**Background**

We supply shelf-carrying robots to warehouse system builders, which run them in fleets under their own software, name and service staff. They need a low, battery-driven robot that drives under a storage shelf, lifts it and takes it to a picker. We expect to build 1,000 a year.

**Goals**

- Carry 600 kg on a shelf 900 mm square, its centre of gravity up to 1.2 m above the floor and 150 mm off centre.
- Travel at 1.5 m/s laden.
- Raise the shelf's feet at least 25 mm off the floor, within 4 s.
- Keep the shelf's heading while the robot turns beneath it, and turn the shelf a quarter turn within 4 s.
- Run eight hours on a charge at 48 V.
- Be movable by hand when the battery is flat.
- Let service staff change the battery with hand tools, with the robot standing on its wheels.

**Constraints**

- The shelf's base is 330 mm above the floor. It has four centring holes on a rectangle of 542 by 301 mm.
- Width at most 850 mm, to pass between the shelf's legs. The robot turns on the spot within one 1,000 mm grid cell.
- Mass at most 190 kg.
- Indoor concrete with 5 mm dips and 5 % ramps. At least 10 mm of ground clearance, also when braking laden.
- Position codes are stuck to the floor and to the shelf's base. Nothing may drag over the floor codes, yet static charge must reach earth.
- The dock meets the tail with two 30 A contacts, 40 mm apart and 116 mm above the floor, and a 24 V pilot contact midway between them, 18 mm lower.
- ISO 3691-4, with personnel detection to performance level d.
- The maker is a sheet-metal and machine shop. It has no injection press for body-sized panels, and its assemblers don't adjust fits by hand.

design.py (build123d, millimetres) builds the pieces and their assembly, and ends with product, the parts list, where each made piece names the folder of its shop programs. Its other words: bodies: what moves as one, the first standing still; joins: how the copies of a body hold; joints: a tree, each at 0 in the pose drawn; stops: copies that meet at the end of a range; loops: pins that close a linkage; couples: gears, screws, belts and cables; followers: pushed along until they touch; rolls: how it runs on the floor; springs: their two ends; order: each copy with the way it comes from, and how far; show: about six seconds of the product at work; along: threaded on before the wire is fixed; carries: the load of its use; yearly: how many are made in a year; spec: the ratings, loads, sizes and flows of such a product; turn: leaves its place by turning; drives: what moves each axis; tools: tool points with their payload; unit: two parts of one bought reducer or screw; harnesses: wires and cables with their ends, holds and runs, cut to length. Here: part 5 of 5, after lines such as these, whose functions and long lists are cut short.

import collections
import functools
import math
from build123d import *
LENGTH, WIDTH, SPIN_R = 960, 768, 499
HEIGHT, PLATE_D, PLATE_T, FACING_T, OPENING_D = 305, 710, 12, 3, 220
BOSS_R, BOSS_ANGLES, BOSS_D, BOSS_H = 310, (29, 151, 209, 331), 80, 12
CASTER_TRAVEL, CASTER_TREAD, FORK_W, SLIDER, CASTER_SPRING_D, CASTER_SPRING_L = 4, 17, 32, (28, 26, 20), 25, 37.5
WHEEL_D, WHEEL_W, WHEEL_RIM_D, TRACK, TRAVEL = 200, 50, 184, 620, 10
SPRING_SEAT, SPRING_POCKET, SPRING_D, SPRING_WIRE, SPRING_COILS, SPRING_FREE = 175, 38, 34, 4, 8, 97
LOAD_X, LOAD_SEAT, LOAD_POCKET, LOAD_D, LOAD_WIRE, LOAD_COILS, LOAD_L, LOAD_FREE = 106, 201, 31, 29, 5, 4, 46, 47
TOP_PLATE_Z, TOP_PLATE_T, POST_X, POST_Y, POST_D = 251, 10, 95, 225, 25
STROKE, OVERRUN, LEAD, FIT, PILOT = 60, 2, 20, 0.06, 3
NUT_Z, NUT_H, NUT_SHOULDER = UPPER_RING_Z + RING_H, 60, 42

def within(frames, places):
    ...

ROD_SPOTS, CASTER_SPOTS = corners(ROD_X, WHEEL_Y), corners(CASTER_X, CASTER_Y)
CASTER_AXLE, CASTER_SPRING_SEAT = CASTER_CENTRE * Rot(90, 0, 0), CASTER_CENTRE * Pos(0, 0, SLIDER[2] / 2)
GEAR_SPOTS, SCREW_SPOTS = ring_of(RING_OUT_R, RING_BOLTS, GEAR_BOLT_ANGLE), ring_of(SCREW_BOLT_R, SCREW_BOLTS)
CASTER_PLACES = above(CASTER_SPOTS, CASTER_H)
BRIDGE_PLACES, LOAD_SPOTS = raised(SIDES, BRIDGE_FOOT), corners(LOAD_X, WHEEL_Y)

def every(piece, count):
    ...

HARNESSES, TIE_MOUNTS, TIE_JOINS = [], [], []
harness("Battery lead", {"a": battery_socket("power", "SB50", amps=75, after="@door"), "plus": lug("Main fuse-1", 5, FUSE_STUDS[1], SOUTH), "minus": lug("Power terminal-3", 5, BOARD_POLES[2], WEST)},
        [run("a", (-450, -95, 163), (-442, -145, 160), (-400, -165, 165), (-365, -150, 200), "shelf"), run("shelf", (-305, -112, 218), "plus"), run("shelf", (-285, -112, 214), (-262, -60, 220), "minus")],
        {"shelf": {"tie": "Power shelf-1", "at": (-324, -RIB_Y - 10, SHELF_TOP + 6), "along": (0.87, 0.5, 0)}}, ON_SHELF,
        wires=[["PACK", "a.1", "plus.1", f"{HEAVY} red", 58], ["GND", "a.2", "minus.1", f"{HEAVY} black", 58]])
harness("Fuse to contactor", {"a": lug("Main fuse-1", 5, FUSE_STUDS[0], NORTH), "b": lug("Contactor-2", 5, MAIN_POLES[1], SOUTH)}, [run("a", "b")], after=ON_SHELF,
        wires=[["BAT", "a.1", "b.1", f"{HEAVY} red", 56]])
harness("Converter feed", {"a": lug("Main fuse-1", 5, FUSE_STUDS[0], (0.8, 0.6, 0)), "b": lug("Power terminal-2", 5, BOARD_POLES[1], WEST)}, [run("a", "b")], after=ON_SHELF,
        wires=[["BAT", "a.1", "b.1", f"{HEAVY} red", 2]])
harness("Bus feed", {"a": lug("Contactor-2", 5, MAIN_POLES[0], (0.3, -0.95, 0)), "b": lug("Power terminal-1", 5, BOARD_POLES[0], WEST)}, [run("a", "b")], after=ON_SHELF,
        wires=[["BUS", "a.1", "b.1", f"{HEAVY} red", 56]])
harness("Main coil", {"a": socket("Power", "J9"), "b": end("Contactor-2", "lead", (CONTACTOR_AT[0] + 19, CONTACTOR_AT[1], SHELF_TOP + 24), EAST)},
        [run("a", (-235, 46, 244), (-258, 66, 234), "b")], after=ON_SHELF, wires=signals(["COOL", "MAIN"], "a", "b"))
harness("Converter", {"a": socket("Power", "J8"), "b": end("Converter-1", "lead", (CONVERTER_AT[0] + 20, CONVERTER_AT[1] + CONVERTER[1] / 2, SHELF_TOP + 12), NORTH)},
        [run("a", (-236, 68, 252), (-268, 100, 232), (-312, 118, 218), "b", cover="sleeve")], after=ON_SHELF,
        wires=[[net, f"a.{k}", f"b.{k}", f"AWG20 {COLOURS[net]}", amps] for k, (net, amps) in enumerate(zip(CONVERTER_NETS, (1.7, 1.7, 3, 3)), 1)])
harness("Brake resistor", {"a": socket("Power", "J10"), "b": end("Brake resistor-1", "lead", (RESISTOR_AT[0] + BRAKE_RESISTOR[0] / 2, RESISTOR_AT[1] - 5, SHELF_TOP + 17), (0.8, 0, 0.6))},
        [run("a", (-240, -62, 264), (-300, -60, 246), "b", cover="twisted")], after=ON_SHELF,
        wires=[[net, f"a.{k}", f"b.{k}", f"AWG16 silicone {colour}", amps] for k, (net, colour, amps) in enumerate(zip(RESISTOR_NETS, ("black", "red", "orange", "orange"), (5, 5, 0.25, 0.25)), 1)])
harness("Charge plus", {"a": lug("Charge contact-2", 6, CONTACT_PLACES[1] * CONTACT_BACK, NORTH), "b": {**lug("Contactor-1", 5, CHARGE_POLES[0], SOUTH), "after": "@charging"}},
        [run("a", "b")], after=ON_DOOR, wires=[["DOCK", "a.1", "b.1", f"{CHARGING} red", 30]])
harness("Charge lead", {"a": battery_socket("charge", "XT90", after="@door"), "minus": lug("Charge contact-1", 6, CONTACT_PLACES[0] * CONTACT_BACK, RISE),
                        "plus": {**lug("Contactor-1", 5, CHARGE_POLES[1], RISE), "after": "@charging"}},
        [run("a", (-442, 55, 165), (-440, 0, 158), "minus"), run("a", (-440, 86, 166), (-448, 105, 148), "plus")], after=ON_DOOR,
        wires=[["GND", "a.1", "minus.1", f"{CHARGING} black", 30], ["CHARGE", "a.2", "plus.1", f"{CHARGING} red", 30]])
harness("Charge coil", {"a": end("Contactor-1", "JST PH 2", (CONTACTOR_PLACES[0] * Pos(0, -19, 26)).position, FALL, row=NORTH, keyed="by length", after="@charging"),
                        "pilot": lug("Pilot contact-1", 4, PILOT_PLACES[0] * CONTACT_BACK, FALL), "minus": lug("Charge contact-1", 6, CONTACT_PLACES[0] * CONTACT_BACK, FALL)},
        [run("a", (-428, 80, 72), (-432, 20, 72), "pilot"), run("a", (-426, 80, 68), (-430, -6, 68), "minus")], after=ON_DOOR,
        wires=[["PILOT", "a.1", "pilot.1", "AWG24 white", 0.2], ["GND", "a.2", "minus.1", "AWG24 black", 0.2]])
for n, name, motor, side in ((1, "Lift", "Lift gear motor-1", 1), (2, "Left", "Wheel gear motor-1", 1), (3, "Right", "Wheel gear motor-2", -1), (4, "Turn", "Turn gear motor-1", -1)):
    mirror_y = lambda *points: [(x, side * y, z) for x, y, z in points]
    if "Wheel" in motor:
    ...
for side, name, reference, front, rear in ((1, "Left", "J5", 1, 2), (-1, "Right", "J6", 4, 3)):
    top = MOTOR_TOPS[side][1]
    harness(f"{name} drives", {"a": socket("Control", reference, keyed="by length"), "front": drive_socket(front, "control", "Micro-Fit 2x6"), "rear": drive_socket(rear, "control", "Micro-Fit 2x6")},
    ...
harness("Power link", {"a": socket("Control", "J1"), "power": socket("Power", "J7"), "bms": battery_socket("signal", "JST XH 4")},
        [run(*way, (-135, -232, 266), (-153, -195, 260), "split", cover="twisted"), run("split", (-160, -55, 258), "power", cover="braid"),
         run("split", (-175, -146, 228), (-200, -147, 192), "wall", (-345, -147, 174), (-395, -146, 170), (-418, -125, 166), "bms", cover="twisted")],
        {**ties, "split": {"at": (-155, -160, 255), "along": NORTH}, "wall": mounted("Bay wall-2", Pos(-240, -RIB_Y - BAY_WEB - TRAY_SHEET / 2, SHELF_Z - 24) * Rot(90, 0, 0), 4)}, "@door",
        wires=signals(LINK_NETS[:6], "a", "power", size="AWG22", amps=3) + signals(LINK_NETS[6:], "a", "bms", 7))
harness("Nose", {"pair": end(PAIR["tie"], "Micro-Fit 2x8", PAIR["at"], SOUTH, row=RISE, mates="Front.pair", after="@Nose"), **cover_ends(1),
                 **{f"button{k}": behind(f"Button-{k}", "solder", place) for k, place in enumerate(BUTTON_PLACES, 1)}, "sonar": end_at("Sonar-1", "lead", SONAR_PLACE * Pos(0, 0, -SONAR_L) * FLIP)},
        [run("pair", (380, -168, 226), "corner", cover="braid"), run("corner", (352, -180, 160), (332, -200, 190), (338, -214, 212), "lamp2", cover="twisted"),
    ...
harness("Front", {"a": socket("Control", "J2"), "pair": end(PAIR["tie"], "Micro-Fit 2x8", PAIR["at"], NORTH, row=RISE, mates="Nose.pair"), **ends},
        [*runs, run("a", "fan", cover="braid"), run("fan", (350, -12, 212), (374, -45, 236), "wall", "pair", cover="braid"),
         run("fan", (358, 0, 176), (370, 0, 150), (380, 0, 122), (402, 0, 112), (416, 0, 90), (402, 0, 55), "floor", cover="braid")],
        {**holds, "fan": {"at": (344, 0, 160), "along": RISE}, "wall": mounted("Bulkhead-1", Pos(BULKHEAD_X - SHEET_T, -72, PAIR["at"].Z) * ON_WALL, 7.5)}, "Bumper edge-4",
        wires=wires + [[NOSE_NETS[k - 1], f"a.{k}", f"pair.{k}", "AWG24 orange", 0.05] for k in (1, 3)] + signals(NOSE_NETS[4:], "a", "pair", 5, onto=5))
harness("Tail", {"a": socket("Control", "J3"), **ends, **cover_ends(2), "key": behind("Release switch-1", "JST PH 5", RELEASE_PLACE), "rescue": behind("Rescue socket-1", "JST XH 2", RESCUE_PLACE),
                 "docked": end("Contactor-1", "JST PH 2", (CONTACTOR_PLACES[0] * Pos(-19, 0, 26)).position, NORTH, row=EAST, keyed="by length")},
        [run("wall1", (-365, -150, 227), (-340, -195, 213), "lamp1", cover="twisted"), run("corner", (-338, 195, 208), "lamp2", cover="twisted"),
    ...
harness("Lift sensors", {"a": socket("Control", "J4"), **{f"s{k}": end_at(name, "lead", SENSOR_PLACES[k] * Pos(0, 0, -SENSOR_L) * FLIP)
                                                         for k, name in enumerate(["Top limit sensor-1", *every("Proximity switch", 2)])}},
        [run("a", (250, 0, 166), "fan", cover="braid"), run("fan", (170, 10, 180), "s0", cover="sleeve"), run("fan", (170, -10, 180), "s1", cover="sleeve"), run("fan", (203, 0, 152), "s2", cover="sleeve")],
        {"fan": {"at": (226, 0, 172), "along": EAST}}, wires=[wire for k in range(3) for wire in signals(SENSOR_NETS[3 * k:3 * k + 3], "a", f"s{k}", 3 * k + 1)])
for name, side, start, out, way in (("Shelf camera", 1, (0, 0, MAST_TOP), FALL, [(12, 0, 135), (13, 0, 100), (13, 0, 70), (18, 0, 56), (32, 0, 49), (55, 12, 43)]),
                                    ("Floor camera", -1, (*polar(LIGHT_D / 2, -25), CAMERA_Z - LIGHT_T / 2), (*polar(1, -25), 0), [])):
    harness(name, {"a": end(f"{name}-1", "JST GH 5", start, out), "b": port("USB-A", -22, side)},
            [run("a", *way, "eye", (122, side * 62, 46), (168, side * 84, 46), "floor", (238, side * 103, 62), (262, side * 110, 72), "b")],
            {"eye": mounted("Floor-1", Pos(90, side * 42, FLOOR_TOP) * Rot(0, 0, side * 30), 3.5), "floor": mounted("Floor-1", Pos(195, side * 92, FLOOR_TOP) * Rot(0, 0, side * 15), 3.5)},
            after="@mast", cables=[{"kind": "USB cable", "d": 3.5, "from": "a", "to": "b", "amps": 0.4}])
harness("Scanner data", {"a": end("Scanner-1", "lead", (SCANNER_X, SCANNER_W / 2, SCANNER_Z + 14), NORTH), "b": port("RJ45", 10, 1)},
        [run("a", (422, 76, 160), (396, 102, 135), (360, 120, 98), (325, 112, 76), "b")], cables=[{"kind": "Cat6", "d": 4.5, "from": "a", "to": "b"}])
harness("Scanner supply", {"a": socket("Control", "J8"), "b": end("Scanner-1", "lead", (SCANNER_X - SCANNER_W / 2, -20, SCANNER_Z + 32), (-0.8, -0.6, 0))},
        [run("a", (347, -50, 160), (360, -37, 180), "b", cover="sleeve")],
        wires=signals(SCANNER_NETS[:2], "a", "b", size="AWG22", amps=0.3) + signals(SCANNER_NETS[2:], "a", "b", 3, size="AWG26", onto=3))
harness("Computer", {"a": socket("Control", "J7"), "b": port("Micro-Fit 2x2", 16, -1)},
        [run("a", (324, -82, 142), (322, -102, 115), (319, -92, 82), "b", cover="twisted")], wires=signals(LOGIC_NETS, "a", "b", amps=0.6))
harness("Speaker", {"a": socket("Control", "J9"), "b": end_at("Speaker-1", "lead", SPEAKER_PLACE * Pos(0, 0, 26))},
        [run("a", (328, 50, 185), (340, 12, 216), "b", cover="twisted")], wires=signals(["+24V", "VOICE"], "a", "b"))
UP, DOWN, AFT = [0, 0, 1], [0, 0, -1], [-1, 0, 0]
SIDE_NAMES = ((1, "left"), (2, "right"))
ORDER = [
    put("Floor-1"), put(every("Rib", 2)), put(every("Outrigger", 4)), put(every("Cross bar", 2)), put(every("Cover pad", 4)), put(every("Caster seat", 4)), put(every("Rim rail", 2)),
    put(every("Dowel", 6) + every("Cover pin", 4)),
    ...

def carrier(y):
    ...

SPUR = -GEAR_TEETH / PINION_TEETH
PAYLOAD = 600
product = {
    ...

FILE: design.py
    "stops": [stop for n, side in SIDE_NAMES for stop in (
        {"joint": f"{side} suspension", "at": TRAVEL, "between": [f"Bridge-{n}", f"Bump stop-{n}"]},
        {"joint": f"{side} suspension", "at": -TRAVEL, "between": [f"Linear bearing-{2 * n}", f"Rebound buffer-{2 * n}"]})
    ] + [{"joint": "lift", "at": -OVERRUN, "between": ["Guide bush-1", "Guide-1"]}, {"joint": "lift", "at": STROKE + OVERRUN, "between": ["Ball screw-1", "Stop collar-1"]},
         *[{"joint": f"plunger {n}", "at": at, "between": [f"Plunger-{n}", other]} for n in (1, 2, 3, 4) for at, other in ((0, f"Shoulder screw-{n}"), (-TRAVEL, f"Bridge-{(n + 1) // 2}"))],
         *[{"joint": f"caster spring {n}", "at": at, "between": [f"Caster slider-{n}", f"Caster {other}-{n}"]} for n in (1, 2, 3, 4) for at, other in ((0, "fork"), (CASTER_TRAVEL, "buffer"))]],
    "followers": [{"joint": f"plunger {n}", "between": [f"Plunger-{n}", f"Top plate-{(n + 1) // 2}"], "toward": 1} for n in (1, 2, 3, 4)],
    "springs": [*[{"copy": f"Spring-{n}", "from": ["frame", [x, y, TOP_PLATE_Z]], "to": [carrier(y), [x, y, SPRING_SEAT]]} for n, (x, y) in enumerate(ROD_SPOTS, 1)],
                *[{"copy": f"Load spring-{n}", "from": [carrier(y), [x, y, LOAD_SEAT]], "to": [f"plunger {n}", [x, y, LOAD_SEAT + LOAD_L]]} for n, (x, y) in enumerate(LOAD_SPOTS, 1)],
                *[{"copy": f"Caster spring-{n}", "from": [f"caster fork {n}", (seat * Pos(0, 0, CASTER_SPRING_L)).position], "to": [f"caster slider {n}", seat.position]}
                  for n, seat in enumerate(within(CASTER_PLACES, [CASTER_SPRING_SEAT]), 1)]],
    "loops": [{"between": ["nut gear", "nut"], "at": [*GEAR_SPOTS[0], NUT_Z + NUT_SHOULDER], "axis": UP}],
    "couples": [
        {"follows": "nut", "drive": "lift", "ratio": -360 / LEAD, "between": ["Ball nut-1", "Ball screw-1"], "unit": True},
        {"follows": "turn pinion", "drive": "turn", "ratio": SPUR, "between": ["Turn pinion-1", "Gear-2"]},
        {"follows": "lift pinion", "drive": "nut gear", "ratio": SPUR, "between": ["Pinion-1", "Gear-1"]},
    ],
    "drives": [
        # 2.39 N m (7.2 peak) x 20 x 0.9
        *[{"joint": f"{side} wheel", "by": [f"Wheel gear motor-{n}", f"Wheel output-{n}"], "rated": 43, "peak": 110, "speed": 860, "brake": True} for n, side in SIDE_NAMES],
        # 1.27 N m x 10 x 5 x 0.88 on a lead of 20 mm at 0.9
        {"joint": "lift", "by": ["Lift gear motor-1", "Lift shaft-1"], "rated": 15000, "peak": 25000, "speed": 20, "brake": True, "with": "turn"},
        # the reducer's 40 N m x 5 x 0.95
        {"joint": "turn", "by": ["Turn gear motor-1", "Turn shaft-1"], "rated": 190, "peak": 280, "speed": 60, "brake": True},
    ],
    "tools": [{"on": "Plate-1", "at": [0, 0, HEIGHT], "payload_kg": PAYLOAD}],
    "carries": [{"on": every("Patch", 4), "newtons": round(PAYLOAD * 9.81)}],
    "rolls": {"along": [1, 0, 0], "wheels": [*[[f"{side} wheel", f"Tread-{n}"] for n, side in SIDE_NAMES], *[[f"caster {n}", f"Caster wheel-{n}"] for n in (1, 2, 3, 4)]]},
    "harnesses": HARNESSES,
    "order": ORDER,
    "show": [{"move": {"roll": 500, "turn": 0}, "seconds": 1.2}, {"move": {"lift": STROKE, "turn": 0}, "light": True, "seconds": 3}, {"move": {"roll": 1000, "turn": 0}, "seconds": 1.2},
             {"move": {"turn": 90}, "seconds": 1.6}, {"move": {"lift": 0, "turn": 90}, "seconds": 3}],
    "spec": {"size": [LENGTH, WIDTH, HEIGHT + BOSS_H], "grams": 172000, "volts": 48, "run_hours": 8},
}
